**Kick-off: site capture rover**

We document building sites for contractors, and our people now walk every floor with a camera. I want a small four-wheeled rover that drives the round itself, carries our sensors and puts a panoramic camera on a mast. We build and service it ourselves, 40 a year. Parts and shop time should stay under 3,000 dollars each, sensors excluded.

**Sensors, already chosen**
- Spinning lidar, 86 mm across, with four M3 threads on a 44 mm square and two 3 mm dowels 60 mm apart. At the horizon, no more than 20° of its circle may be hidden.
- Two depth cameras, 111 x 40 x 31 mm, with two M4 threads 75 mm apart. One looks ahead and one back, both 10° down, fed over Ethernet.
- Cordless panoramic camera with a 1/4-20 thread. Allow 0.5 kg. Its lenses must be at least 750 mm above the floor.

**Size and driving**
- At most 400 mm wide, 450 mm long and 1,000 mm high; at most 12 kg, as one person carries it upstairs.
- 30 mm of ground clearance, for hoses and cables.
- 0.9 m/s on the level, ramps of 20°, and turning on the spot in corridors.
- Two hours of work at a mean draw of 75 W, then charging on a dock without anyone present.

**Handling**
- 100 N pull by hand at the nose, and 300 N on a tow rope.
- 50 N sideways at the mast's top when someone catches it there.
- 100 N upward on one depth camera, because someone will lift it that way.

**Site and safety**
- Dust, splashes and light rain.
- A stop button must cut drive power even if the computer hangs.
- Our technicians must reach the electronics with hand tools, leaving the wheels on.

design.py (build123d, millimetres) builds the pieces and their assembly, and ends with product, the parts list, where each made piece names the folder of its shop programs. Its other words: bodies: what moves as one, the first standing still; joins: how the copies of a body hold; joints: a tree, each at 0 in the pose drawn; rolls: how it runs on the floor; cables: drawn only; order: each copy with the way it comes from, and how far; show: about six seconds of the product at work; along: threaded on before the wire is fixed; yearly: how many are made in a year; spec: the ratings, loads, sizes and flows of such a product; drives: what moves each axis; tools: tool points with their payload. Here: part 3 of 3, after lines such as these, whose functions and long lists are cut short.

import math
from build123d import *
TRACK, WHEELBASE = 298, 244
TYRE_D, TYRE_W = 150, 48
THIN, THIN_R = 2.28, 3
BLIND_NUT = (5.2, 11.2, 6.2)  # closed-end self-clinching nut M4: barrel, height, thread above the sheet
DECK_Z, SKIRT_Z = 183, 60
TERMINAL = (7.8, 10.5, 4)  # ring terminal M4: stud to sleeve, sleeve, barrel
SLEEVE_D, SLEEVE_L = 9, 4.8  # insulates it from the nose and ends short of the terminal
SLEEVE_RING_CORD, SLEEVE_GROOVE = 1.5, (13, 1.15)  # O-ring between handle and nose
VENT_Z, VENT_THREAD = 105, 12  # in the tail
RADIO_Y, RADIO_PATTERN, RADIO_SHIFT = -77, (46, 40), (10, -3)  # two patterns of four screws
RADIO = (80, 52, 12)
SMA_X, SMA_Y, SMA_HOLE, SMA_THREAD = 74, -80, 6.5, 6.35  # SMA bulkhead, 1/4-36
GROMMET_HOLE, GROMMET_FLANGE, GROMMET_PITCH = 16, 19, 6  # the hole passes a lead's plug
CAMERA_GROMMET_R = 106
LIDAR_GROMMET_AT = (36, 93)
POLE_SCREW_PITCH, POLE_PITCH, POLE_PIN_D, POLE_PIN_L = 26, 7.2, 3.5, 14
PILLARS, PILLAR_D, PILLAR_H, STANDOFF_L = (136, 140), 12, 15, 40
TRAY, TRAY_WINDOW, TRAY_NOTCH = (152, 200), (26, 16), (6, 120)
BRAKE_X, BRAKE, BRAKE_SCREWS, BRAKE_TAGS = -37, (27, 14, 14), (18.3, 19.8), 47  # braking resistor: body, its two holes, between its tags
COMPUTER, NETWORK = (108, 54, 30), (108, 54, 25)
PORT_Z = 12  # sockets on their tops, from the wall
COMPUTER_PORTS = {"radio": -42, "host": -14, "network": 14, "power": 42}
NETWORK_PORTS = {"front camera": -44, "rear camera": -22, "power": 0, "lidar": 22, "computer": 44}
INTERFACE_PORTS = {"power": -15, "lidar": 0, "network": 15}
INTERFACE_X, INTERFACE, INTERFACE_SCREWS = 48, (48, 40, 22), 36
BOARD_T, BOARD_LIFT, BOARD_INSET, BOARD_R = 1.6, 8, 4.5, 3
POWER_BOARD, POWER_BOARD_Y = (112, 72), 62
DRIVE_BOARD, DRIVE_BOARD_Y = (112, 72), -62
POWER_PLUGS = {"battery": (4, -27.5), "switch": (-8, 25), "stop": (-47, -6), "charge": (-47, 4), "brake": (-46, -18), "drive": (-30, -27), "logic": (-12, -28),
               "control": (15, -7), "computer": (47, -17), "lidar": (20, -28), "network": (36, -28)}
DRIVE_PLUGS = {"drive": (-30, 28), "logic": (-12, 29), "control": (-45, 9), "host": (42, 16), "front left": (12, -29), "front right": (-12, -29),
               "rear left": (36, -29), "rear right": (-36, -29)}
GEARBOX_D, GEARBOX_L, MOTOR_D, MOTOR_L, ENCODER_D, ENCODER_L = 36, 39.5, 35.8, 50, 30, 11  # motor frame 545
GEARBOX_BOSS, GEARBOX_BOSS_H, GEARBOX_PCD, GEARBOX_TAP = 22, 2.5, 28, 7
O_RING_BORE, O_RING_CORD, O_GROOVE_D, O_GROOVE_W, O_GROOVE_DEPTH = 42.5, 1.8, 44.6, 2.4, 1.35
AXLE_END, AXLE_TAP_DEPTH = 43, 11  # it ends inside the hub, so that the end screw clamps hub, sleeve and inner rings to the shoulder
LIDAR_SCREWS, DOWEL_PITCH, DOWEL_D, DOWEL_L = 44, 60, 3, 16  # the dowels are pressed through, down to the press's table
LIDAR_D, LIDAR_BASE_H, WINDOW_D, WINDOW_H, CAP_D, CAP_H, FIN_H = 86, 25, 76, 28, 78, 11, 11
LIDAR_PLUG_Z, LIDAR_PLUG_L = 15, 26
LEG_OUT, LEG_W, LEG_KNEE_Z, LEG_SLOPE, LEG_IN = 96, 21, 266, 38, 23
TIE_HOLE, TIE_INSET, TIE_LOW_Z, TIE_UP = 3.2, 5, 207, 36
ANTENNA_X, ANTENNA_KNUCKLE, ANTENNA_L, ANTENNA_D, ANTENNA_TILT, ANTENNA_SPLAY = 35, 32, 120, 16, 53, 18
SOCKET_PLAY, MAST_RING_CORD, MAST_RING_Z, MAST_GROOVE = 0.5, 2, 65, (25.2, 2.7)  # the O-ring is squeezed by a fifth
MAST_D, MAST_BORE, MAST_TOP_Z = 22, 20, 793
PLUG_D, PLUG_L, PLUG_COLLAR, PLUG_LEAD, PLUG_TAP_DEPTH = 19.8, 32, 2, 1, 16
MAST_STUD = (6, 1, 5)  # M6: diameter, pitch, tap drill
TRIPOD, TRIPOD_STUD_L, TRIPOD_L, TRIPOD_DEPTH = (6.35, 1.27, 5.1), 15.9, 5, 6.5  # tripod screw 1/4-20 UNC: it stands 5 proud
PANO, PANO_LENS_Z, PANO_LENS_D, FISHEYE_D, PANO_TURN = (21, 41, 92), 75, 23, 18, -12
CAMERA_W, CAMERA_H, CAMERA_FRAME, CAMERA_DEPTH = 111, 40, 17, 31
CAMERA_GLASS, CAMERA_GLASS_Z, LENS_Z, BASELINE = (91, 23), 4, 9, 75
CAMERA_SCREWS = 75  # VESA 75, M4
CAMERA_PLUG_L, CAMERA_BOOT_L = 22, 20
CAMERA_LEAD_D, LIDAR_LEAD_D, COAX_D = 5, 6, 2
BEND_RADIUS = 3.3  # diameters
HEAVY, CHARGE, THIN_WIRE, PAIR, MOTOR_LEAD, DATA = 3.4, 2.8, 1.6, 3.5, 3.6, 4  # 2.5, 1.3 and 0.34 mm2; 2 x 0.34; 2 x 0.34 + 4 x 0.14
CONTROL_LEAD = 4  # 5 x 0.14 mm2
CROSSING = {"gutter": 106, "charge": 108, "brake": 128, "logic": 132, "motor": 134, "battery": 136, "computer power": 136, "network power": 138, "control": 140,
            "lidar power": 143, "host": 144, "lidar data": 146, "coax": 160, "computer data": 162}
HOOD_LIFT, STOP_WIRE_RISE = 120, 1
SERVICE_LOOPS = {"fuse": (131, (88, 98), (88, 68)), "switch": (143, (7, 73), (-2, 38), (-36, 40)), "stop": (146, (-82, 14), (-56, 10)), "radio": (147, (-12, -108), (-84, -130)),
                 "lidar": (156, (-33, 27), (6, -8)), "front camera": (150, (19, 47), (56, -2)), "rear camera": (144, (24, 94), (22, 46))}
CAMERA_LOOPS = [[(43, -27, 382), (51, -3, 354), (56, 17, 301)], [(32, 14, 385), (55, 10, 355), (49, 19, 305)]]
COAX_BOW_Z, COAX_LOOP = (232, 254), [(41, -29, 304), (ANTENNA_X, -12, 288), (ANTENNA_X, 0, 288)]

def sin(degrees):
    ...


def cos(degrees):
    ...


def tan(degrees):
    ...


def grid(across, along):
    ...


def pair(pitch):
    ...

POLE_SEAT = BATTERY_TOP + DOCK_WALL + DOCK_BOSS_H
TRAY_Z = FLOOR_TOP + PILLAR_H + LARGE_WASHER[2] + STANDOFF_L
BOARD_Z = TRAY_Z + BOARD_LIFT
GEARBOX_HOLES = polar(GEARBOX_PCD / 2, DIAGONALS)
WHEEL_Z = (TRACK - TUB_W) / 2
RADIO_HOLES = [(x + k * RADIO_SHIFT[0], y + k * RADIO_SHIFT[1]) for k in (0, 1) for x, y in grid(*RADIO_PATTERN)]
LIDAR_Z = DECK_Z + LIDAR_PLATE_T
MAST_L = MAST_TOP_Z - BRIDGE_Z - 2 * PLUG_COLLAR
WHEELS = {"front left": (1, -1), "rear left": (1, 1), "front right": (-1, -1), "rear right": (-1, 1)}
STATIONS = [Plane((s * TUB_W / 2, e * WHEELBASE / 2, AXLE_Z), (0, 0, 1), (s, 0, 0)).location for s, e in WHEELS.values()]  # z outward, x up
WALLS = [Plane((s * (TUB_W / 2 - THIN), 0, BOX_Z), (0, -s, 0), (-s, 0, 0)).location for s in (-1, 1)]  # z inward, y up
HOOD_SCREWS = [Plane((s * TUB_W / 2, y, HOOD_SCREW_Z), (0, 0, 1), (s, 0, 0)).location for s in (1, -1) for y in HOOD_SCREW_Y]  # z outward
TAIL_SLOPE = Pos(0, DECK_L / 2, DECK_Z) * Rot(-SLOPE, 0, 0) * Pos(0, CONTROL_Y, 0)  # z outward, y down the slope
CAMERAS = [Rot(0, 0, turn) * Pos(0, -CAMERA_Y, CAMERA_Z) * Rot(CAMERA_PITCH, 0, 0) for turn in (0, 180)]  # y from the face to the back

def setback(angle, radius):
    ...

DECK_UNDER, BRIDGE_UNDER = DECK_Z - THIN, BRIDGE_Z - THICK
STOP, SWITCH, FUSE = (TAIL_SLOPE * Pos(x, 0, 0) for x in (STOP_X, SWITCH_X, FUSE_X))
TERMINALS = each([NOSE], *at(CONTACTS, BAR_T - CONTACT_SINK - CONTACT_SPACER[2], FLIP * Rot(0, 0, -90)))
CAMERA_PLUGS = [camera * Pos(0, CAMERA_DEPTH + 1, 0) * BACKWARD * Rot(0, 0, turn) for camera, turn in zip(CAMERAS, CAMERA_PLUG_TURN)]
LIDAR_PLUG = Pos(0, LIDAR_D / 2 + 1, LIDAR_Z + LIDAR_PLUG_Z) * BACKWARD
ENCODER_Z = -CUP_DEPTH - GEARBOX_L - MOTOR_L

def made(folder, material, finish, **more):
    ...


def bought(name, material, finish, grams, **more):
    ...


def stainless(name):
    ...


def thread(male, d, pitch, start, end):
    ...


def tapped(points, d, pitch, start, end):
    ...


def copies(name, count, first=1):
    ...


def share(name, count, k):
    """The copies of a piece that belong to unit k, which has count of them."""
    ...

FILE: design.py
def point(place, x=0, y=0, z=0):
    return [round(v, 2) for v in (place * Pos(x, y, z)).position]


def way(place, x=0, y=0, z=1):
    return [round(v, 4) for v in (place * Pos(x, y, z)).position - place.position]


def put(names, come_from=None, travel=30, **more):
    return {"put": [names] if isinstance(names, str) else names, **({"from": list(come_from), "travel": travel} if come_from else {}), **more}


def group(name, *steps):
    return {"group": name, "steps": list(steps)}


SHEET, BAR = "aluminium 5052-H32", "aluminium 6061-T6"
BLACK_ANODISED, BLACK_NYLON = "black anodised", "#1c1c1e plastic"
GEARMOTOR = "planetary gear motor 36 mm, 24 V 25 W, 51:1, 170 rpm, 0.92 N m, with magnetic encoder"
LIDAR = "spinning lidar sensor with brushless scan motor, 360 x 45 degrees, 9-34 V 16 W, Ethernet"
DEPTH_CAMERA = "stereo depth camera, 75 mm baseline, PoE 6 W"
PANORAMIC = "cordless 360 degree camera, self-powered by its built-in 3.85 V cell, Wi-Fi"
TYRE = "foam-filled tyre 6 x 2, diamond tread"
STOP_BUTTON = "emergency stop button 16 mm, 30 mm head, twist release, 2 NC, IP65"
M12_PLUG, SMA_PLUG = "M12 X-coded angled plug", "SMA crimp plug with boot"
PACK, XT60 = "lithium-ion battery pack 6S3P, 21.6 V 9 Ah, with protection board and thermistor", "XT60 panel socket, 30 A"
RING_TERMINAL = "crimp ring terminal M4, blue, 1.5-2.5 mm2"
SMA_PITCH = 25.4 / 36

pieces = {
    "Tub": made("tub", SHEET, BLACK_ANODISED),
    "Hood": made("hood", SHEET, "aluminium"),
    "Deck doubler": made("deck_doubler", SHEET, "aluminium"),
    "Tow lug": made("tow_lug", SHEET, "aluminium"),
    "Belly hatch": made("belly_hatch", SHEET, BLACK_ANODISED),
    "Electronics tray": made("electronics_tray", SHEET, "aluminium"),
    "Bridge leg A": made("bridge_leg_a", SHEET, "aluminium"),
    "Bridge leg B": made("bridge_leg_b", SHEET, "aluminium"),
    "Bridge plate": made("bridge_plate", SHEET, "aluminium"),
    "Mast doubler": made("mast_doubler", SHEET, "aluminium"),
    "Hatch gasket": made("hatch_gasket", "foam", "black foam"),  # closed-cell EPDM
    "Battery pad": made("battery_pad", "foam", "black foam"),
    "End seal": made("end_seal", "foam", "black foam"),
    "Corner seal": made("corner_seal", "foam", "black foam"),
    "Side seal": made("side_seal", "foam", "black foam"),
    "Nose handle": made("nose_handle", "PA12", "#26323a plastic"),
    "Control bezel": made("control_bezel", "PA12", BLACK_NYLON),
    "Battery dock": made("battery_dock", "PA12", BLACK_NYLON),
    "Camera bracket": made("camera_bracket", "PA12", BLACK_NYLON),
    "Mast socket": made("mast_socket", "PA12", BLACK_NYLON),
    "Power board": made("power_board", "FR4", "green"),
    "Drive board": made("drive_board", "FR4", "green"),
    "Motor cup": made("motor_cup", BAR, "aluminium"),
    "Bearing housing": made("bearing_housing", BAR, BLACK_ANODISED),
    "Bearing spacer": made("bearing_spacer", BAR, "aluminium"),
    "Inner spacer": made("inner_spacer", "stainless steel 303", "stainless steel"),
    "Seal sleeve": made("seal_sleeve", "stainless steel 303", "stainless steel"),
    "Drive dog": made("drive_dog", "steel C45", "blackened steel"),
    "Coupling disc": made("coupling_disc", "acetal (POM)", "black plastic"),
    "Axle": made("axle", "stainless steel 303", "stainless steel", threads=tapped([(0, 0)], 5, 0.8, AXLE_END, AXLE_END - AXLE_TAP_DEPTH)),
    "Wheel hub": made("wheel_hub", BAR, "aluminium"),
    "Rim half": made("rim_half", BAR, BLACK_ANODISED),
    "Lidar plate": made("lidar_plate", BAR, "aluminium"),
    "Stop ring": made("stop_ring", BAR, "aluminium"),
    "Camera strut": made("camera_strut", BAR, "aluminium"),
    "Mast foot": made("mast_foot", BAR, BLACK_ANODISED, threads=tapped([(0, 0)], *MAST_STUD[:2], 0, PLUG_TAP_DEPTH)),
    "Mast head": made("mast_head", BAR, BLACK_ANODISED, threads=tapped([(0, 0)], *TRIPOD[:2], 0, PLUG_TAP_DEPTH)),

    "Tyre": bought(TYRE, "rubber", "black rubber", 190),
    "Tyre fill": bought(TYRE, "foam", "grey foam", 70),
    "Gearbox": bought(GEARMOTOR, "steel", "steel", 180, threads=tapped(GEARBOX_HOLES, 3, 0.5, 0, -GEARBOX_TAP)),
    "Gearbox shaft": bought(GEARMOTOR, "steel C45", "steel", 11),
    "Motor": bought(GEARMOTOR, "zinc steel", "zinc steel", 175),
    "Encoder": bought(GEARMOTOR, "pa6", "black plastic", 12),
    "Bearing outer ring": {"bought": "BEARING 6901"},
    "Bearing inner ring": {"bought": "BEARING 6901"},
    "Lip seal": bought("rotary shaft seal 15 x 21 x 3, type G, nbr", "rubber", "black rubber", 1.3),
    "O-ring": {"bought": f"ORING {O_RING_BORE}x{O_RING_CORD}"},
    "Mast ring": {"bought": f"ORING {MAST_D}x{MAST_RING_CORD}"},
    "Contact ring": {"bought": f"ORING {SLEEVE_D}x{SLEEVE_RING_CORD}"},
    "Bore circlip": bought("bore circlip DIN 472 24 x 1.2, groove 25.2 x 1.3", "spring steel", "blackened spring steel", 1.4, flexible=True),
    "Key": bought("parallel key DIN6885 A 4 x 4 x 12, steel C45", "steel C45", "bright steel", 1.4),
    "Lidar base": bought(LIDAR, "aluminium", "#e4e4e6 paint", 230, threads=tapped(grid(LIDAR_SCREWS, LIDAR_SCREWS), 3, 0.5, 0, 7)),
    "Lidar window": bought(LIDAR, "pc", "black plastic", 15),
    "Lidar turret": bought(LIDAR, "aluminium", "black paint", 130),
    "Lidar cap": bought(LIDAR, "aluminium", "#d8d8da paint", 75),
    "Lidar plug": bought("bayonet plug of the lidar's lead", "pa6", "black plastic", 15),
    "Lidar interface": bought("lidar interface box 24 V, Ethernet", "aluminium", "black paint", 60, threads=tapped(pair(INTERFACE_SCREWS), 3, 0.5, 0, 6)),
    "Depth camera": bought(DEPTH_CAMERA, "aluminium", "aluminium", 175,
                           threads=[thread(False, 4, 0.7, (s * CAMERA_SCREWS / 2, CAMERA_DEPTH, LENS_Z), (s * CAMERA_SCREWS / 2, CAMERA_DEPTH - 7, LENS_Z)) for s in (1, -1)]
                           + [thread(True, 12, 1, (0, CAMERA_DEPTH, 0), (0, CAMERA_DEPTH + 8, 0))]),
    "Camera glass": bought(DEPTH_CAMERA, "glass", "#18181c plastic", 6),
    "Camera lens": bought(DEPTH_CAMERA, "glass", "chrome", 0.1),
    "Camera plug nut": bought(M12_PLUG, "brass", "nickel", 8, threads=tapped([(0, 0)], 12, 1, 0, 7)),
    "Camera plug": bought(M12_PLUG, "pa6", "black plastic", 6),
    "Panoramic camera": bought(PANORAMIC, "pc", "#4a484c plastic", 145, threads=tapped([(0, 0)], *TRIPOD[:2], 0, TRIPOD_DEPTH)),
    "Fisheye": bought(PANORAMIC, "glass", "#0c0c10 plastic", 2),
    "Mast tube": bought(f"carbon fibre tube 22 x 20, roll-wrapped, cut to {MAST_L}", "carbon fibre", "#504e50 plastic", 49),
    "Antenna": bought("dual-band rod antenna with knuckle, SMA", "abs", "#2a282c plastic", 22, threads=tapped([(0, 0)], SMA_THREAD, SMA_PITCH, 3, 8.5)),
    "SMA socket": bought("SMA bulkhead socket, IP67, with an O-ring in its flange", "brass", "brass", 3, threads=[thread(True, SMA_THREAD, SMA_PITCH, (0, 0, 0), (0, 0, 11))]),
    "SMA nut": bought("SMA panel nut 1/4-36", "brass", "brass", 0.4, threads=tapped([(0, 0)], SMA_THREAD, SMA_PITCH, 0, 1.8)),
    "SMA plug": bought(SMA_PLUG, "brass", "nickel", 2.5, threads=tapped([(0, 0)], SMA_THREAD, SMA_PITCH, 0, 5)),
    "SMA boot": bought(SMA_PLUG, "pvc", "black plastic", 0.2),
    "Radio": bought("Wi-Fi radio module, USB, 5 V 2 W", "aluminium", "black paint", 45, threads=tapped(RADIO_HOLES, 2.5, 0.45, 0, -6)),
    "Computer": bought("fanless embedded computer with SSD, 12 V 20 W", "aluminium", "dark grey paint", 280),
    "Network switch": bought("PoE Ethernet switch module, 4 ports, 12-36 V input with step-up converter, 3 W", "aluminium", "blue paint", 150),
    "Battery": bought(PACK, "pvc", "blue plastic", 900),
    "Battery tab": bought(PACK, "pa6", "black nylon", 2),
    "Battery plug": bought(PACK, "pa6", "yellow plastic", 3),
    "Battery socket": bought(XT60, "pa6", "yellow plastic", 2),
    "Socket contact": bought(XT60, "brass", "brass", 1.1),
    "Stop button": bought(STOP_BUTTON, "pa6", "yellow plastic", 5, threads=[thread(True, 16, 1, (0, 0, -9.5), (0, 0, -0.5))]),
    "Stop head": bought(STOP_BUTTON, "pa6", "red plastic", 6),
    "Stop contacts": bought(STOP_BUTTON, "pa6", "grey plastic", 5),
    "Stop nut": bought("panel nut M16 x 1", "pa6", "grey plastic", 1.5, threads=tapped([(0, 0)], 16, 1, -4, 0)),
    "Main switch": bought("round rocker switch, hole 23, on-off, 20 A 24 V DC, IP65", "pa6", "black plastic", 8.5),
    "Fuse holder": bought("sealed panel fuse holder with 6.3 x 32 fuse, 20 A", "pa6", "black plastic", 12, threads=[thread(True, 13, 1, (0, 0, -10), (0, 0, 0))]),
    "Fuse nut": bought("panel nut M13 x 1", "pa6", "black plastic", 1, threads=tapped([(0, 0)], 13, 1, -4, 0)),
    "Brake resistor": bought("aluminium-housed wire-wound resistor, 1 ohm 25 W", "aluminium", "#c8a030 paint", 14),
    "Thermal pad": bought("thermal gap pad 88 x 16 x 6.5, addition-cured, very soft, self-adhesive, 3 W/mK", "silicone", "grey rubber", 26),
    "Vent": bought("screw-in membrane vent M12 x 1.5 with O-ring, IP67", "pa6", "black plastic", 2, threads=[thread(True, VENT_THREAD, 1.5, (0, 0, -8), (0, 0, 0))]),
    "Vent nut": bought("panel nut M12 x 1.5", "pa6", "black plastic", 0.5, threads=tapped([(0, 0)], VENT_THREAD, 1.5, -4, 0)),
    "Contact spacer": bought("round spacer M4 x 18, plain, outside 6, nickel-plated brass", "brass", "nickel", 2.1),
    "Ring terminal": bought(RING_TERMINAL, "copper, tinned", "tin", 0.74),
    "Terminal sleeve": bought(RING_TERMINAL, "pvc", "blue plastic", 0.09),
    "Camera grommet": bought("slit push-in EPDM grommet for a 16 mm hole and two leads of 5 mm, 2.3 mm panel", "rubber", "black rubber", 1.7),
    "Lidar grommet": bought("slit push-in EPDM grommet for a 16 mm hole and one lead of 6 mm, 2.3 mm panel", "rubber", "black rubber", 1.8),
    "Camera lead tie": bought("cable tie 2.5 x 100, nylon, 80 N", "pa66", "black nylon", 0.3, flexible=True),
    "Bundle tie": bought("cable tie 2.5 x 100, nylon, 80 N, round two leads", "pa66", "black nylon", 0.2, flexible=True),
    "Coax tie": bought("cable tie 2.5 x 100, nylon, 80 N, drawn tight", "pa66", "black nylon", 0.2, flexible=True),
    "Motor lead tie": bought("cable tie 2.5 x 100, nylon, 80 N, round one lead", "pa66", "black nylon", 0.2, flexible=True),

    "Tray standoff": bought("hexagon standoff M4 x 40, female-female, 7 across flats, brass", "brass", "brass", 12.8,
                            threads=tapped([(0, 0)], 4, 0.7, 0, 10) + tapped([(0, 0)], 4, 0.7, STANDOFF_L, STANDOFF_L - 10)),
    "End washer": bought("shaft end washer M5, 20 x 3, stainless", "stainless steel 304", "stainless steel", 6.9),
    "Strut washer": bought("large or penny washer ISO7093 M4, 12 x 1, stainless", "stainless steel 304", "stainless steel", 0.77),
    "Dock washer": bought("large or penny washer ISO7093 M4, 12 x 1, zinc steel", "mild steel", "zinc steel", 0.77),
    "Contact washer": bought("spring lock washer M4, DIN 127 B, 4.1 x 7.6 x 0.9", "zinc steel", "zinc steel", 0.2),
    "Tub nut": bought("closed-end self-clinching nut M4, stainless", "stainless steel 303", "stainless steel", 1.3, threads=tapped([(0, 0)], 4, 0.7, -0.9, BLIND_NUT[2])),
    "Tripod stud": bought("set screw 1/4-20 UNC x 5/8, stainless", "stainless steel 304", "stainless steel", 3.6, threads=[thread(True, *TRIPOD[:2], (0, 0, 0), (0, 0, -TRIPOD_STUD_L))]),
    "Socket screw": bought("button head screw M6 x 90, stainless A2", "stainless steel 304", "stainless steel", 21, threads=[thread(True, 6, 1, (0, 0, 0), (0, 0, -90))]),
    "Charging contact": {"bought": "DIN1587 M4", "material": "brass", "finish": "nickel"},
    **{name: stainless(standard) for name, standard in {
        "Handle nut": "CLINCH M4", "Tab nut": "CLINCH M4", "Deck nut": "CLINCH M5", "Bezel nut": "CLINCH M3", "Resistor nut": "CLINCH M3", "Socket nut": "CLINCH M6",
        "Wall stud": "STUD M4x12", "Dock stud": "STUD M4x25", "Mast stud": "STUD M6x20", "Board standoff": "STANDOFF M3x8", "Lidar dowel": "ISO2338 3x16",
        "Hood screw": "ISO7380 M4x10", "Tray screw": "ISO7380 M4x8", "Handle screw": "ISO7380 M4x20", "Hatch screw": "ISO7380 M4x10", "Camera screw": "ISO7380 M4x10",
        "Bezel screw": "ISO7380 M3x8", "Small screw": "ISO7380 M3x6", "Radio screw": "ISO7380 M2.5x6",
        "Foot screw": "ISO7380 M5x12", "Contact screw": "ISO4762 M4x25", "Gearbox screw": "ISO4762 M3x10",
        "Flange screw": "ISO4762 M4x14", "Wheel bolt": "ISO4762 M5x25", "End screw": "ISO4762 M5x12", "Plate screw": "ISO4762 M5x16",
        "Lidar screw": "ISO4762 M3x12", "Strut screw": "ISO4762 M4x40", "Resistor screw": "ISO4762 M3x8",
        "Wall nut": "ISO10511 M4", "Wheel nut": "ISO7040 M5", "Hood washer": "ISO7089 M4", "Terminal washer": "ISO7089 M4", "Wheel washer": "ISO7089 M5", "Socket washer": "ISO7089 M6"}.items()},
    "Dock insert": {"bought": "INSERT M3x4"},
}

ABOVE, BELOW, AHEAD, BEHIND = (0, 0, 1), (0, 0, -1), (0, -1, 0), (0, 1, 0)
LEGS = copies("Bridge leg A", 2) + copies("Bridge leg B", 2)
TURNING = {"Gearbox shaft": 1, "Drive dog": 1, "Coupling disc": 1, "Axle": 1, "Bearing inner ring": 2, "Inner spacer": 1, "Seal sleeve": 1, "Key": 1, "Wheel hub": 1, "Rim half": 2,
           "Tyre": 1, "Tyre fill": 1, "Wheel bolt": 4, "Wheel washer": 4, "Wheel nut": 4, "End washer": 1, "End screw": 1}


def drive_unit(k):
    """Builds one wheel drive on the bench and screws it into the tub. The bearings are pressed by their outer rings; then a tube through the seal's
    bore backs the inner rings and their spacer while the axle is pressed in, so that no force passes through the balls."""
    n, out, inward, up = k + 1, way(STATIONS[k]), way(STATIONS[k], z=-1), way(STATIONS[k], 1, 0, 0)
    inner, outer = ([f"Bearing outer ring-{i}", f"Bearing inner ring-{i}"] for i in (2 * k + 1, 2 * k + 2))
    return [
        group(f"axle unit {n}", put(f"Bearing housing-{n}"), put(outer, inward), put([f"Bearing spacer-{n}", f"Inner spacer-{n}"], inward), put(inner, inward),
              put(f"Bore circlip-{n}", inward), put(f"Axle-{n}", inward, 50), put(f"Seal sleeve-{n}", out), put(f"Lip seal-{n}", out), put(f"Key-{n}", up, 15)),
        group(f"drive unit {n}", put([f"Gearbox-{n}", f"Motor-{n}", f"Encoder-{n}", f"Gearbox shaft-{n}"]), put(f"Motor cup-{n}", out),
              put(share("Gearbox screw", 4, k), out), put(f"Drive dog-{n}", out), put(f"Coupling disc-{n}", out), put(f"@axle unit {n}", out), put(f"O-ring-{n}", inward, 125)),
        put(f"@drive unit {n}", out, 125), put(share("Flange screw", 4, k), out)]


def wheel(k):
    n, out, inward = k + 1, way(STATIONS[k]), way(STATIONS[k], z=-1)
    return [
        group(f"wheel {n}", put(f"Wheel hub-{n}"), put(share("Wheel bolt", 4, k), inward), put(f"Rim half-{2 * k + 1}", out, 45), put([f"Tyre-{n}", f"Tyre fill-{n}"], out, 60),
              put(f"Rim half-{2 * k + 2}", out, 45), put(share("Wheel washer", 4, k), out), put(share("Wheel nut", 4, k), out)),
        put(f"@wheel {n}", out, 50), put(f"End washer-{n}", out), put(f"End screw-{n}", out)]


def camera_unit(k):
    n, back, front = k + 1, way(CAMERAS[k], 0, 1, 0), way(CAMERAS[k], 0, -1, 0)
    return [
        group(f"camera {n}", put([f"Depth camera-{n}", f"Camera glass-{n}", *share("Camera lens", 3, k)]), put(f"Camera bracket-{n}", back),
              put(share("Camera screw", 2, k), back), put([f"Camera plug nut-{n}", f"Camera plug-{n}"], back), put(share("Camera strut", 2, k), back),
              put(share("Strut washer", 2, k), front), put(share("Strut screw", 2, k), front, 45)),
        put(f"@camera {n}", front, 60)]


OFF_SLOPE, UNDER_SLOPE = way(TAIL_SLOPE), way(TAIL_SLOPE, z=-1)
# Every screw without a lock nut or spring washer gets medium threadlocker, which also seals its thread; those of hood and hatch have a nylon patch instead.
# Screws that bear on nylon are tightened lightly: M6 to 1.5, M4 to 0.4, M3 to 0.2 N m.
# End screws take 4 N m; the strut and contact screws clamp metal only, and take 2 N m. Lidar plate, bridge feet and radio are bedded in sealant.
# Service: with the pack out, the hood's four screws come out between the tyres, which stay on; the hood lifts on its leads, which are then unplugged.
order = [
    put("Tub-1"),
    *[put(share("Tub nut", 4, k), way(station, z=-1), 15) for k, station in enumerate(STATIONS)],
    *[put(copies("Tub nut", 2, 17 + 2 * k), way(HOOD_SCREWS[2 * k], z=-1), 15) for k in range(2)],
    put(copies("Tub nut", 10, 21), ABOVE, 15), put(copies("Dock stud", 4), BELOW),
    *[step for k, name in enumerate(("Computer-1", "Network switch-1")) for step in (
        put(share("Wall stud", 4, k), way(WALLS[k], z=-1), 20), put(name, way(WALLS[k]), 20), put(share("Wall nut", 4, k), way(WALLS[k]), 20))],
    *[step for k in range(4) for step in drive_unit(k)],
    group("dock", put("Battery dock-1"), put(copies("Dock insert", 2), ABOVE), put(["Battery socket-1", *copies("Socket contact", 2)], ABOVE),
          put(copies("Small screw", 2), ABOVE)),
    put("@dock", ABOVE, 100), put(copies("Dock washer", 4), ABOVE, 80), put(copies("Tray standoff", 4), ABOVE, 80),
    group("tray", put("Electronics tray-1"), put(copies("Board standoff", 8) + copies("Resistor nut", 2), BELOW), put("Thermal pad-1", ABOVE),
          put(["Power board-1", "Drive board-1"], ABOVE), put(copies("Small screw", 8, 3), ABOVE),
          put("Lidar interface-1", ABOVE), put(copies("Small screw", 2, 11), BELOW), put("Brake resistor-1", ABOVE), put(copies("Resistor screw", 2), ABOVE)),
    put("@tray", ABOVE, 40), put(copies("Tray screw", 4), ABOVE), put(copies("Motor lead tie", 2), in_place="tied"),
    group("lidar", put("Lidar plate-1"), put(copies("Lidar dowel", 2), ABOVE), put(["Lidar base-1", "Lidar window-1", "Lidar turret-1", "Lidar cap-1"], ABOVE),
          put(copies("Lidar screw", 4), BELOW), put("Lidar plug-1", BEHIND)),
    group("mast doubler", put("Mast doubler-1"), put(copies("Socket nut", 3) + ["Mast stud-1"], BELOW, 25)),
    group("bridge", put("Bridge plate-1"), put("@mast doubler", BELOW),
          *[put(share("Tab nut", 2, k), way(CAMERAS[k], 0, 1, 0), 15) for k in range(2)], put(LEGS, BELOW), put(copies("SMA socket", 2, 3), BELOW, 15), put(copies("SMA nut", 2, 3), ABOVE),
          put("Mast socket-1", ABOVE), put("Mast ring-1", ABOVE, 15), put(copies("Socket washer", 3), ABOVE), put(copies("Socket screw", 3), ABOVE, 100)),
    group("doubler", put("Deck doubler-1"), put(copies("Deck nut", 8), BELOW)),
    group("handle", put("Nose handle-1"), put(copies("Contact spacer", 2), BEHIND), put(copies("Contact ring", 2), BEHIND)),
    group("hood", put("Hood-1"), put("@doubler", BELOW, 130), put(copies("Tow lug", 2), AHEAD),
          put(copies("Handle nut", 2), BEHIND), put(copies("Bezel nut", 4), UNDER_SLOPE), put("End seal-1", BEHIND, 20), put("End seal-2", AHEAD, 20),
          put(share("Corner seal", 2, 0), BEHIND, 20), put(share("Corner seal", 2, 1), AHEAD, 20), put("Side seal-1", (-1, 0, 0), 20), put("Side seal-2", (1, 0, 0), 20),
          put("Vent-1", BEHIND), put("Vent nut-1", AHEAD),
          put("@handle", AHEAD), put(copies("Handle screw", 2), AHEAD), put(copies("Charging contact", 2), AHEAD), *[put([f"Ring terminal-{n}", f"Terminal sleeve-{n}"], BEHIND) for n in (1, 2)],
          put(copies("Terminal washer", 2), BEHIND), put(copies("Contact washer", 2), BEHIND), put(copies("Contact screw", 2), BEHIND), put("Control bezel-1", OFF_SLOPE), put(copies("Bezel screw", 4), OFF_SLOPE),
          put(["Stop button-1", "Stop head-1"], OFF_SLOPE), put("Stop nut-1", UNDER_SLOPE), put("Stop contacts-1", UNDER_SLOPE),
          put(["Main switch-1", "Fuse holder-1"], OFF_SLOPE, 45), put("Fuse nut-1", UNDER_SLOPE, 40), put(["Camera grommet-1", "Lidar grommet-1"], ABOVE, 15),
          put("Radio-1", BELOW), put(copies("Radio screw", 8), ABOVE), put(copies("SMA socket", 2), BELOW), put(copies("SMA nut", 2), ABOVE),
          put("@lidar", ABOVE), put(copies("Plate screw", 4), ABOVE), put("@bridge", ABOVE, 100), put(copies("Foot screw", 4), ABOVE),
          *camera_unit(0), *camera_unit(1), put(copies("Antenna", 2), ABOVE), *[put([f"SMA plug-{n}", f"SMA boot-{n}"], ABOVE, 15) for n in (1, 2)],
          put(copies("Camera lead tie", 3) + copies("Coax tie", 4) + ["Bundle tie-1"], in_place="tied")),
    put("@hood", ABOVE, HOOD_LIFT),
    *[put(share(name, 2, k), way(HOOD_SCREWS[2 * k])) for k in range(2) for name in ("Hood washer", "Hood screw")],  # the washer is captive on its screw
    put(["Battery-1", "Battery plug-1", "Battery tab-1"], BELOW, 60),
    group("hatch", put("Belly hatch-1"), put(["Hatch gasket-1", "Battery pad-1"], ABOVE), put(copies("Stop ring", 10), ABOVE)),
    put("@hatch", BELOW), put(copies("Hatch screw", 10), BELOW),
    *[step for k in range(4) for step in wheel(k)],
    group("mast", put("Mast tube-1"), put("Mast foot-1", BELOW, 40), put("Mast head-1", ABOVE, 40), put("Tripod stud-1", ABOVE),
          put(["Panoramic camera-1", *copies("Fisheye", 2)], ABOVE)),
    put("@mast", ABOVE, 90),
]

# Hood and tub are each welded to themselves at their four corners, as a step of their own making.
# A tyre needs no join: the wheel bolts draw the two rim halves onto its beads.
joins = [
    *[[name, "Hood-1", "weld"] for name in ["Deck doubler-1", *copies("Tow lug", 2)]],  # TIG, 5356 rod
    *[[name, plate, "weld"] for name in LEGS for plate in ("Bridge plate-1", "Mast doubler-1")],
    ["Mast doubler-1", "Bridge plate-1", "weld"],  # stitched on each side of each leg
    *[[name, "Tub-1", "press"] for name in copies("Tub nut", 30) + copies("Wall stud", 8) + copies("Dock stud", 4)],  # all clinched: the sheet flows into an undercut
    *[[name, "Hood-1", "press"] for name in copies("Handle nut", 2) + copies("Bezel nut", 4)],
    *[[name, "Deck doubler-1", "press"] for name in copies("Deck nut", 8)],
    *[[name, "Bridge plate-1", "press"] for name in copies("Tab nut", 4)],
    *[[name, "Mast doubler-1", "press"] for name in copies("Socket nut", 3) + ["Mast stud-1"]],
    *[[name, "Electronics tray-1", "press"] for name in copies("Board standoff", 8) + copies("Resistor nut", 2)],
    *[[name, "Battery dock-1", "press"] for name in copies("Dock insert", 2)],  # melted in with a hot tip
    *[[name, "Lidar plate-1", "press"] for name in copies("Lidar dowel", 2)],
    *[[name, "Hood-1", "glue"] for name in copies("End seal", 2) + copies("Corner seal", 4) + copies("Side seal", 2)],  # self-adhesive
    ["Thermal pad-1", "Electronics tray-1", "glue"],  # by the neutral-curing silicone adhesive that it is sold with
    *[[name, "Nose handle-1", "glue"] for name in copies("Contact spacer", 2)],  # epoxy, which seals the bore
    *[[name, f"Camera bracket-{k + 1}", "glue"] for k in range(2) for name in share("Camera strut", 2, k)],  # epoxy, in a jig that aims the camera
    *[[f"Drive dog-{k + 1}", f"Gearbox shaft-{k + 1}", "glue"] for k in range(4)],  # retaining compound fills the D's play
    *[[name, "Belly hatch-1", "glue"] for name in ["Hatch gasket-1", "Battery pad-1", *copies("Stop ring", 10)]],
    *[[name, "Mast tube-1", "glue"] for name in ("Mast foot-1", "Mast head-1")],  # epoxy
    *[[f"Bearing housing-{k + 1}", f"Motor cup-{k + 1}", "glue"] for k in range(4)],  # flange sealant, which the screws' clamp holds
    ["Tripod stud-1", "Mast head-1", "glue"],  # high-strength threadlocker
    *[[name, "Panoramic camera-1", "glue"] for name in copies("Fisheye", 2)],  # as the camera is sold
    ["Battery tab-1", "Battery-1", "glue"],  # as the pack is sold
    *[[name, "Hood-1", "snap"] for name in ("Main switch-1", "Camera grommet-1", "Lidar grommet-1")],
    *[[name, f"Bearing housing-{k + 1}", "press"] for k in range(4) for name in share("Bearing outer ring", 2, k) + [f"Lip seal-{k + 1}"]],
    *[[name, f"Axle-{k + 1}", "press"] for k in range(4) for name in share("Bearing inner ring", 2, k)],
    *[[name, "Electronics tray-1", "tie"] for name in copies("Motor lead tie", 2)],
    *[[name, "Bridge leg B-1", "tie"] for name in copies("Camera lead tie", 3)],
    *[[name, leg, "tie"] for k, leg in enumerate(("Bridge leg A-1", "Bridge leg B-2")) for name in share("Coax tie", 2, k)],
]

RED, BLACK, GREY, TEAL, PALE = "red plastic", "black plastic", "grey plastic", "#1f7f8c plastic", "#d8d0c4 plastic"
RADIO_PORT, LIDAR_BOW = (0, RADIO_Y, DECK_UNDER - RADIO[2] + 2), (*LIDAR_GROMMET_AT, LIDAR_Z + 12)


def cable(d, finish, *corners):
    """Runs straight from corner to corner, with a round bend at each."""
    points = [Vector(*corner) for corner in corners]
    ways = [(b - a).normalized() for a, b in zip(points, points[1:])]
    through = [(points[0], ways[0])]
    for corner, before, after in zip(points[1:], ways, ways[1:]):
        cut = setback(before.get_angle(after), BEND_RADIUS * d)
        through += [(corner - before * cut, before), (corner + after * cut, after)]
    through.append((points[-1], ways[-1]))
    return {"d": d, "finish": finish, "through": [["chassis", [round(v, 2) for v in p], [round(v, 3) for v in w]] for p, w in through]}


def level(z, *points):
    return [(p[0], p[1], z) for p in points]


def arch(d, finish, start, end, crossing):
    """From one upright socket to another."""
    return cable(d, finish, start, *level(CROSSING[crossing], start, end), end)


def service_loop(name, end, *start, rise=0):
    """The level corners of a lead from the hood, and its way down to an upright socket in the tub."""
    z, *corners = SERVICE_LOOPS[name]
    return [*level(z + rise, *start, *corners, end), end]


def power_plug(name, pin=0):
    return POWER_PLUGS[name][0] + pin, POWER_PLUGS[name][1] + POWER_BOARD_Y, BOARD_Z + BOARD_T


def drive_plug(name, pin=0):
    return DRIVE_PLUGS[name][0] + pin, DRIVE_PLUGS[name][1] + DRIVE_BOARD_Y, BOARD_Z + BOARD_T


def computer_port(name):
    return point(WALLS[0], COMPUTER_PORTS[name], COMPUTER[1] / 2 - 2, PORT_Z)


def network_port(name):
    return point(WALLS[1], NETWORK_PORTS[name], NETWORK[1] / 2 - 2, PORT_Z)


def interface_port(name):
    return INTERFACE_X + INTERFACE_PORTS[name], 0, TRAY_Z + THIN + INTERFACE[2] - 2


def battery_pole(side):
    return side * POLE_PITCH / 2, 0, POLE_SEAT + POLE_PIN_L


def brake_tag(side):
    return BRAKE_X + side * BRAKE_TAGS / 2, 0, TRAY_Z + THIN + BRAKE[2] / 2 + 0.5


def motor_lead(name, station):
    plug, socket = drive_plug(name), point(station, ENCODER_D / 2 + 2.5, 0, ENCODER_Z - ENCODER_L / 2)
    side, end = WHEELS[name]
    if end < 0:
        return arch(MOTOR_LEAD, BLACK, plug, socket, "motor")
    gutter = side * (TRAY[0] / 2 + MOTOR_LEAD / 2 + 0.2)
    return cable(MOTOR_LEAD, BLACK, plug, *level(CROSSING["motor"], plug, (gutter, plug[1] + 11)),
                 *level(TRAY_Z + THIN / 2, (gutter, plug[1] + 61), (gutter, socket[1])), *level(CROSSING["gutter"], socket), socket)


def along_leg(turn, off, across=0, beyond=12):
    """Beside a leg's outer edge: above the upper tie, the knee, and below the lower tie."""
    leg, r, knee = Rot(0, 0, turn), LEG_OUT + off, LEG_KNEE_Z + off * tan((90 - LEG_SLOPE) / 2)
    run = TIE_UP + beyond
    return [point(leg, r - run * cos(LEG_SLOPE), across, knee + run * sin(LEG_SLOPE)), point(leg, r, across, knee), point(leg, r, across, TIE_LOW_Z - 5)]


def camera_lead(k):
    across, name = (k - 0.5) * (CAMERA_LEAD_D + 0.2), ("front camera", "rear camera")[k]
    grommet = point(Rot(0, 0, 45), CAMERA_GROMMET_R, (k - 0.5) * GROMMET_PITCH, DECK_Z + 6)
    return cable(CAMERA_LEAD_D, TEAL, *[point(CAMERA_PLUGS[k], CAMERA_BOOT_L + out, 0, CAMERA_PLUG_L - 1) for out in (0, 19)], *CAMERA_LOOPS[k],
                 *along_leg(45, CAMERA_LEAD_D / 2 + 0.2, across, 11 + 7 * k), grommet, *service_loop(name, network_port(name), grommet))


def antenna_leads(side):
    deck, bridge, radio = (side * SMA_X, SMA_Y), (side * ANTENNA_X, 0), (side * (RADIO[0] / 2 - 8), SMA_Y)
    top, knee, _ = along_leg(270 + side * 45, COAX_D / 2 + 0.2, beyond=9)
    return [cable(COAX_D, PALE, (*deck, DECK_UNDER + 32), (*deck, COAX_BOW_Z[0]), (*knee[:2], COAX_BOW_Z[1]), knee, top,
                  *[(side * x, y, z) for x, y, z in COAX_LOOP], (*bridge, BRIDGE_UNDER - 10)),
            arch(COAX_D, PALE, (*deck, DECK_UNDER - 10), (*radio, DECK_UNDER - RADIO[2]), "coax")]


def charge_lead(k, finish):
    terminal, plug, gutter = point(TERMINALS[k], TERMINAL[0] + 4, 0, TERMINAL[2] / 2), power_plug("charge", 2 - 4 * k), -POWER_BOARD[0] / 2 - 12.5 + 3.5 * k
    return cable(CHARGE, finish, terminal, *level(CROSSING["charge"] + 3.5 * k, terminal, (gutter, -WHEELBASE / 2 - 6), (gutter, plug[1] - 24)),
                 *level(CROSSING["motor"] - 4 * k, (gutter, plug[1] - 24), plug), plug)


def control_lead(d, finish, terminal, name, end, rise=0):
    """From a terminal under the tail slope, which it leaves straight."""
    return cable(d, finish, terminal, Vector(*terminal) + Vector(*UNDER_SLOPE) * (BEND_RADIUS + 1) * d, *service_loop(name, end, rise=rise))


# Rails
#   Pack       21.6 V (25.2 full), 14 A at most: pack > 30 A blade fuse at the power board's inlet, by a short lead in the middle of the tub, in 2.5 mm2
#   Charge     25.2 V 4 A: the dock's constant-current, constant-voltage charger > the two nose contacts > 7.5 A fuse > ideal diode > pack rail, in 1.3 mm2.
#              It joins ahead of the main switch: switched off, the rover is dead and still charges
#   Battery    pack rail > 20 A fuse and main switch on the tail > power board, in 2.5 mm2
#   Drive      battery rail > soft switch > 16 A relay, 10.4 A at most: power board > drive board, in 2.5 mm2. The relay closes dry; then the switch
#              fills the bridges' capacitors with under 5 A
#   Payload    battery rail through a second soft switch, 3 A: two 2 A fuses feed lidar interface (0.8 A) and network switch (0.7 A with both cameras).
#              On the dock the controller shuts the computer down and drops this rail, so that the hull stays cool and the charger can end the charge
#   12 V       converter on the payload rail, 2 A: relay coil, and the computer, which feeds the radio by USB
#   Logic      battery rail through a 1 A fuse: drive board, whose 3.3 V converter feeds controller, inertial sensor and encoders, 0.2 A
# The power board's plugs are keyed against each other; only those of logic, lidar and network are alike, and all three give the battery's voltage.
# Drives and sensors
#   Wheel motors      one DRV8871 each on the drive board, limited to 2.6 A and cooled by the tray; a six-core lead carries motor and encoder
#   Encoders          two inputs each of the STM32G431; the controller talks to the computer over the host lead
#   Stop button       one NC contact is in series with the relay's coil, the other with the soft switch's gate: either cuts the drive rail. The controller
#                     sees the button over the five-core control lead and withdraws both enables until it is told to start again; it then tries each channel alone
#   Brake             the relay's back contact loads the motors with 1 ohm on the tray: 19 W when towed until the tyres slip. There is no holding brake
#   Lidar             its own motor and driver; power and data by one lead to its interface, Ethernet on to the switch
#   Depth cameras     power and data by a teal Ethernet lead each from the switch
#   Antennas          coax from the radio through the deck and up the front legs
#   Panoramic camera  runs on its own cell and talks by Wi-Fi, so the mast has no lead
cables = [
    *[arch(HEAVY, finish, battery_pole(side), power_plug("battery", side * POLE_PITCH / 2), "battery") for finish, side in ((RED, -1), (BLACK, 1))],
    control_lead(HEAVY, RED, point(FUSE, 3, 0, -33), "fuse", power_plug("switch", POLE_PITCH / 2)),
    cable(HEAVY, RED, point(FUSE, -3, 0, -33), point(FUSE, -3, 0, -45), point(SWITCH, 3.5, 0, -45), point(SWITCH, 3.5, 0, -25)),
    control_lead(HEAVY, RED, point(SWITCH, -3.5, 0, -25), "switch", power_plug("switch", -POLE_PITCH / 2)),
    charge_lead(0, RED), charge_lead(1, BLACK),
    *[control_lead(THIN_WIRE, "yellow plastic", point(STOP, side * 4.4, row * 6.5, -34), "stop", power_plug("stop", 2 * row + side), -STOP_WIRE_RISE * (2 * row + side))
      for row in (-1, 1) for side in (1, -1)],
    *[arch(CHARGE, finish, brake_tag(side), power_plug("brake", side * 2.75), "brake") for finish, side in ((BLACK, -1), (RED, 1))],
    *[arch(HEAVY, finish, power_plug("drive", pin), drive_plug("drive", pin), "battery") for finish, pin in ((RED, -2.5), (BLACK, 2.5))],
    arch(PAIR, GREY, power_plug("logic"), drive_plug("logic"), "logic"),
    arch(CONTROL_LEAD, BLACK, power_plug("control"), drive_plug("control"), "control"),
    arch(PAIR, GREY, power_plug("computer"), computer_port("power"), "computer power"),
    arch(PAIR, GREY, power_plug("lidar"), interface_port("power"), "lidar power"),
    arch(PAIR, GREY, power_plug("network"), network_port("power"), "network power"),
    *[motor_lead(name, station) for name, station in zip(WHEELS, STATIONS)],
    arch(DATA, GREY, drive_plug("host"), computer_port("host"), "host"),
    cable(DATA, BLACK, RADIO_PORT, *service_loop("radio", computer_port("radio"), RADIO_PORT)),
    arch(CAMERA_LEAD_D, TEAL, computer_port("network"), network_port("computer"), "computer data"),
    arch(CAMERA_LEAD_D, TEAL, interface_port("network"), network_port("lidar"), "lidar data"),
    cable(LIDAR_LEAD_D, "black rubber", point(LIDAR_PLUG, z=LIDAR_PLUG_L), point(LIDAR_PLUG, z=LIDAR_PLUG_L + 18), LIDAR_BOW, *service_loop("lidar", interface_port("lidar"), LIDAR_BOW)),
    camera_lead(0), camera_lead(1), *antenna_leads(1), *antenna_leads(-1),
]

WHEEL_SPEED = 153 * 6  # degrees a second on the pack's 21.6 V: 1.2 m/s, which the controller limits to 0.9
product = {
    "name": "Four-wheeled sensor mast rover",
    "yearly": 40,
    "pieces": pieces,
    "bodies": {"chassis": ["Tub-1"], **{f"{name} wheel": [copy for piece, count in TURNING.items() for copy in share(piece, count, k)] for k, name in enumerate(WHEELS)},
               "lidar turret": ["Lidar turret-1"]},
    "joins": joins,
    "joints": [*[{"name": f"{name} wheel", "type": "hinge", "on": "chassis", "moves": f"{name} wheel", "at": point(station, z=WHEEL_Z), "axis": [1, 0, 0]}
                 for name, station in zip(WHEELS, STATIONS)],
               {"name": "lidar scan", "type": "hinge", "on": "chassis", "moves": "lidar turret", "at": [0, 0, LIDAR_Z + LIDAR_BASE_H], "axis": [0, 0, 1]}],
    # The peak torque is the H-bridge's current limit of 2.6 A; the driver brakes by shorting the winding.
    "drives": [*[{"joint": f"{name} wheel", "by": [f"Gearbox-{k + 1}", f"Gearbox shaft-{k + 1}"], "rated": 0.92, "peak": 1.9, "speed": WHEEL_SPEED, "brake": False}
                 for k, name in enumerate(WHEELS)],
               {"joint": "lidar scan", "by": ["Lidar base-1", "Lidar turret-1"], "rated": 0.01, "peak": 0.03, "speed": 7200, "brake": False}],
    "rolls": {"along": [0, -1, 0], "wheels": [[f"{name} wheel", f"Tyre-{k + 1}"] for k, name in enumerate(WHEELS)]},
    "tools": [{"on": "Mast head-1", "at": [0, 0, MAST_TOP_Z + PANO[2] / 2], "payload_kg": 0.5}],
    "cables": cables,
    "order": order,
    "show": [{"move": {"roll": 450, "lidar scan": 1440}, "seconds": 2.5}, {"move": {"lidar scan": 2160}, "seconds": 1, "steady": True},
             {"move": {"roll": 0, "lidar scan": 3600}, "seconds": 2.5}],
    "spec": {"grams": 9200, "size": [TRACK + TYRE_W, WHEELBASE + TYRE_D, MAST_TOP_Z + PANO[2]], "volts": 21.6, "watts": 75, "run_hours": 2,
             "loads": [{"on": "Nose handle-1", "newtons": 100, "way": [0, -1, 0]}, {"on": "Tow lug-1", "newtons": 300, "way": [0, -1, 0]},
                       {"on": "Mast head-1", "newtons": 50, "way": [1, 0, 0]}, {"on": "Depth camera-1", "newtons": 100, "way": [0, 0, 1]}],  # a knock, and a lift by one camera
             "mates": [["Tripod stud-1", "1/4-20"]]},
}
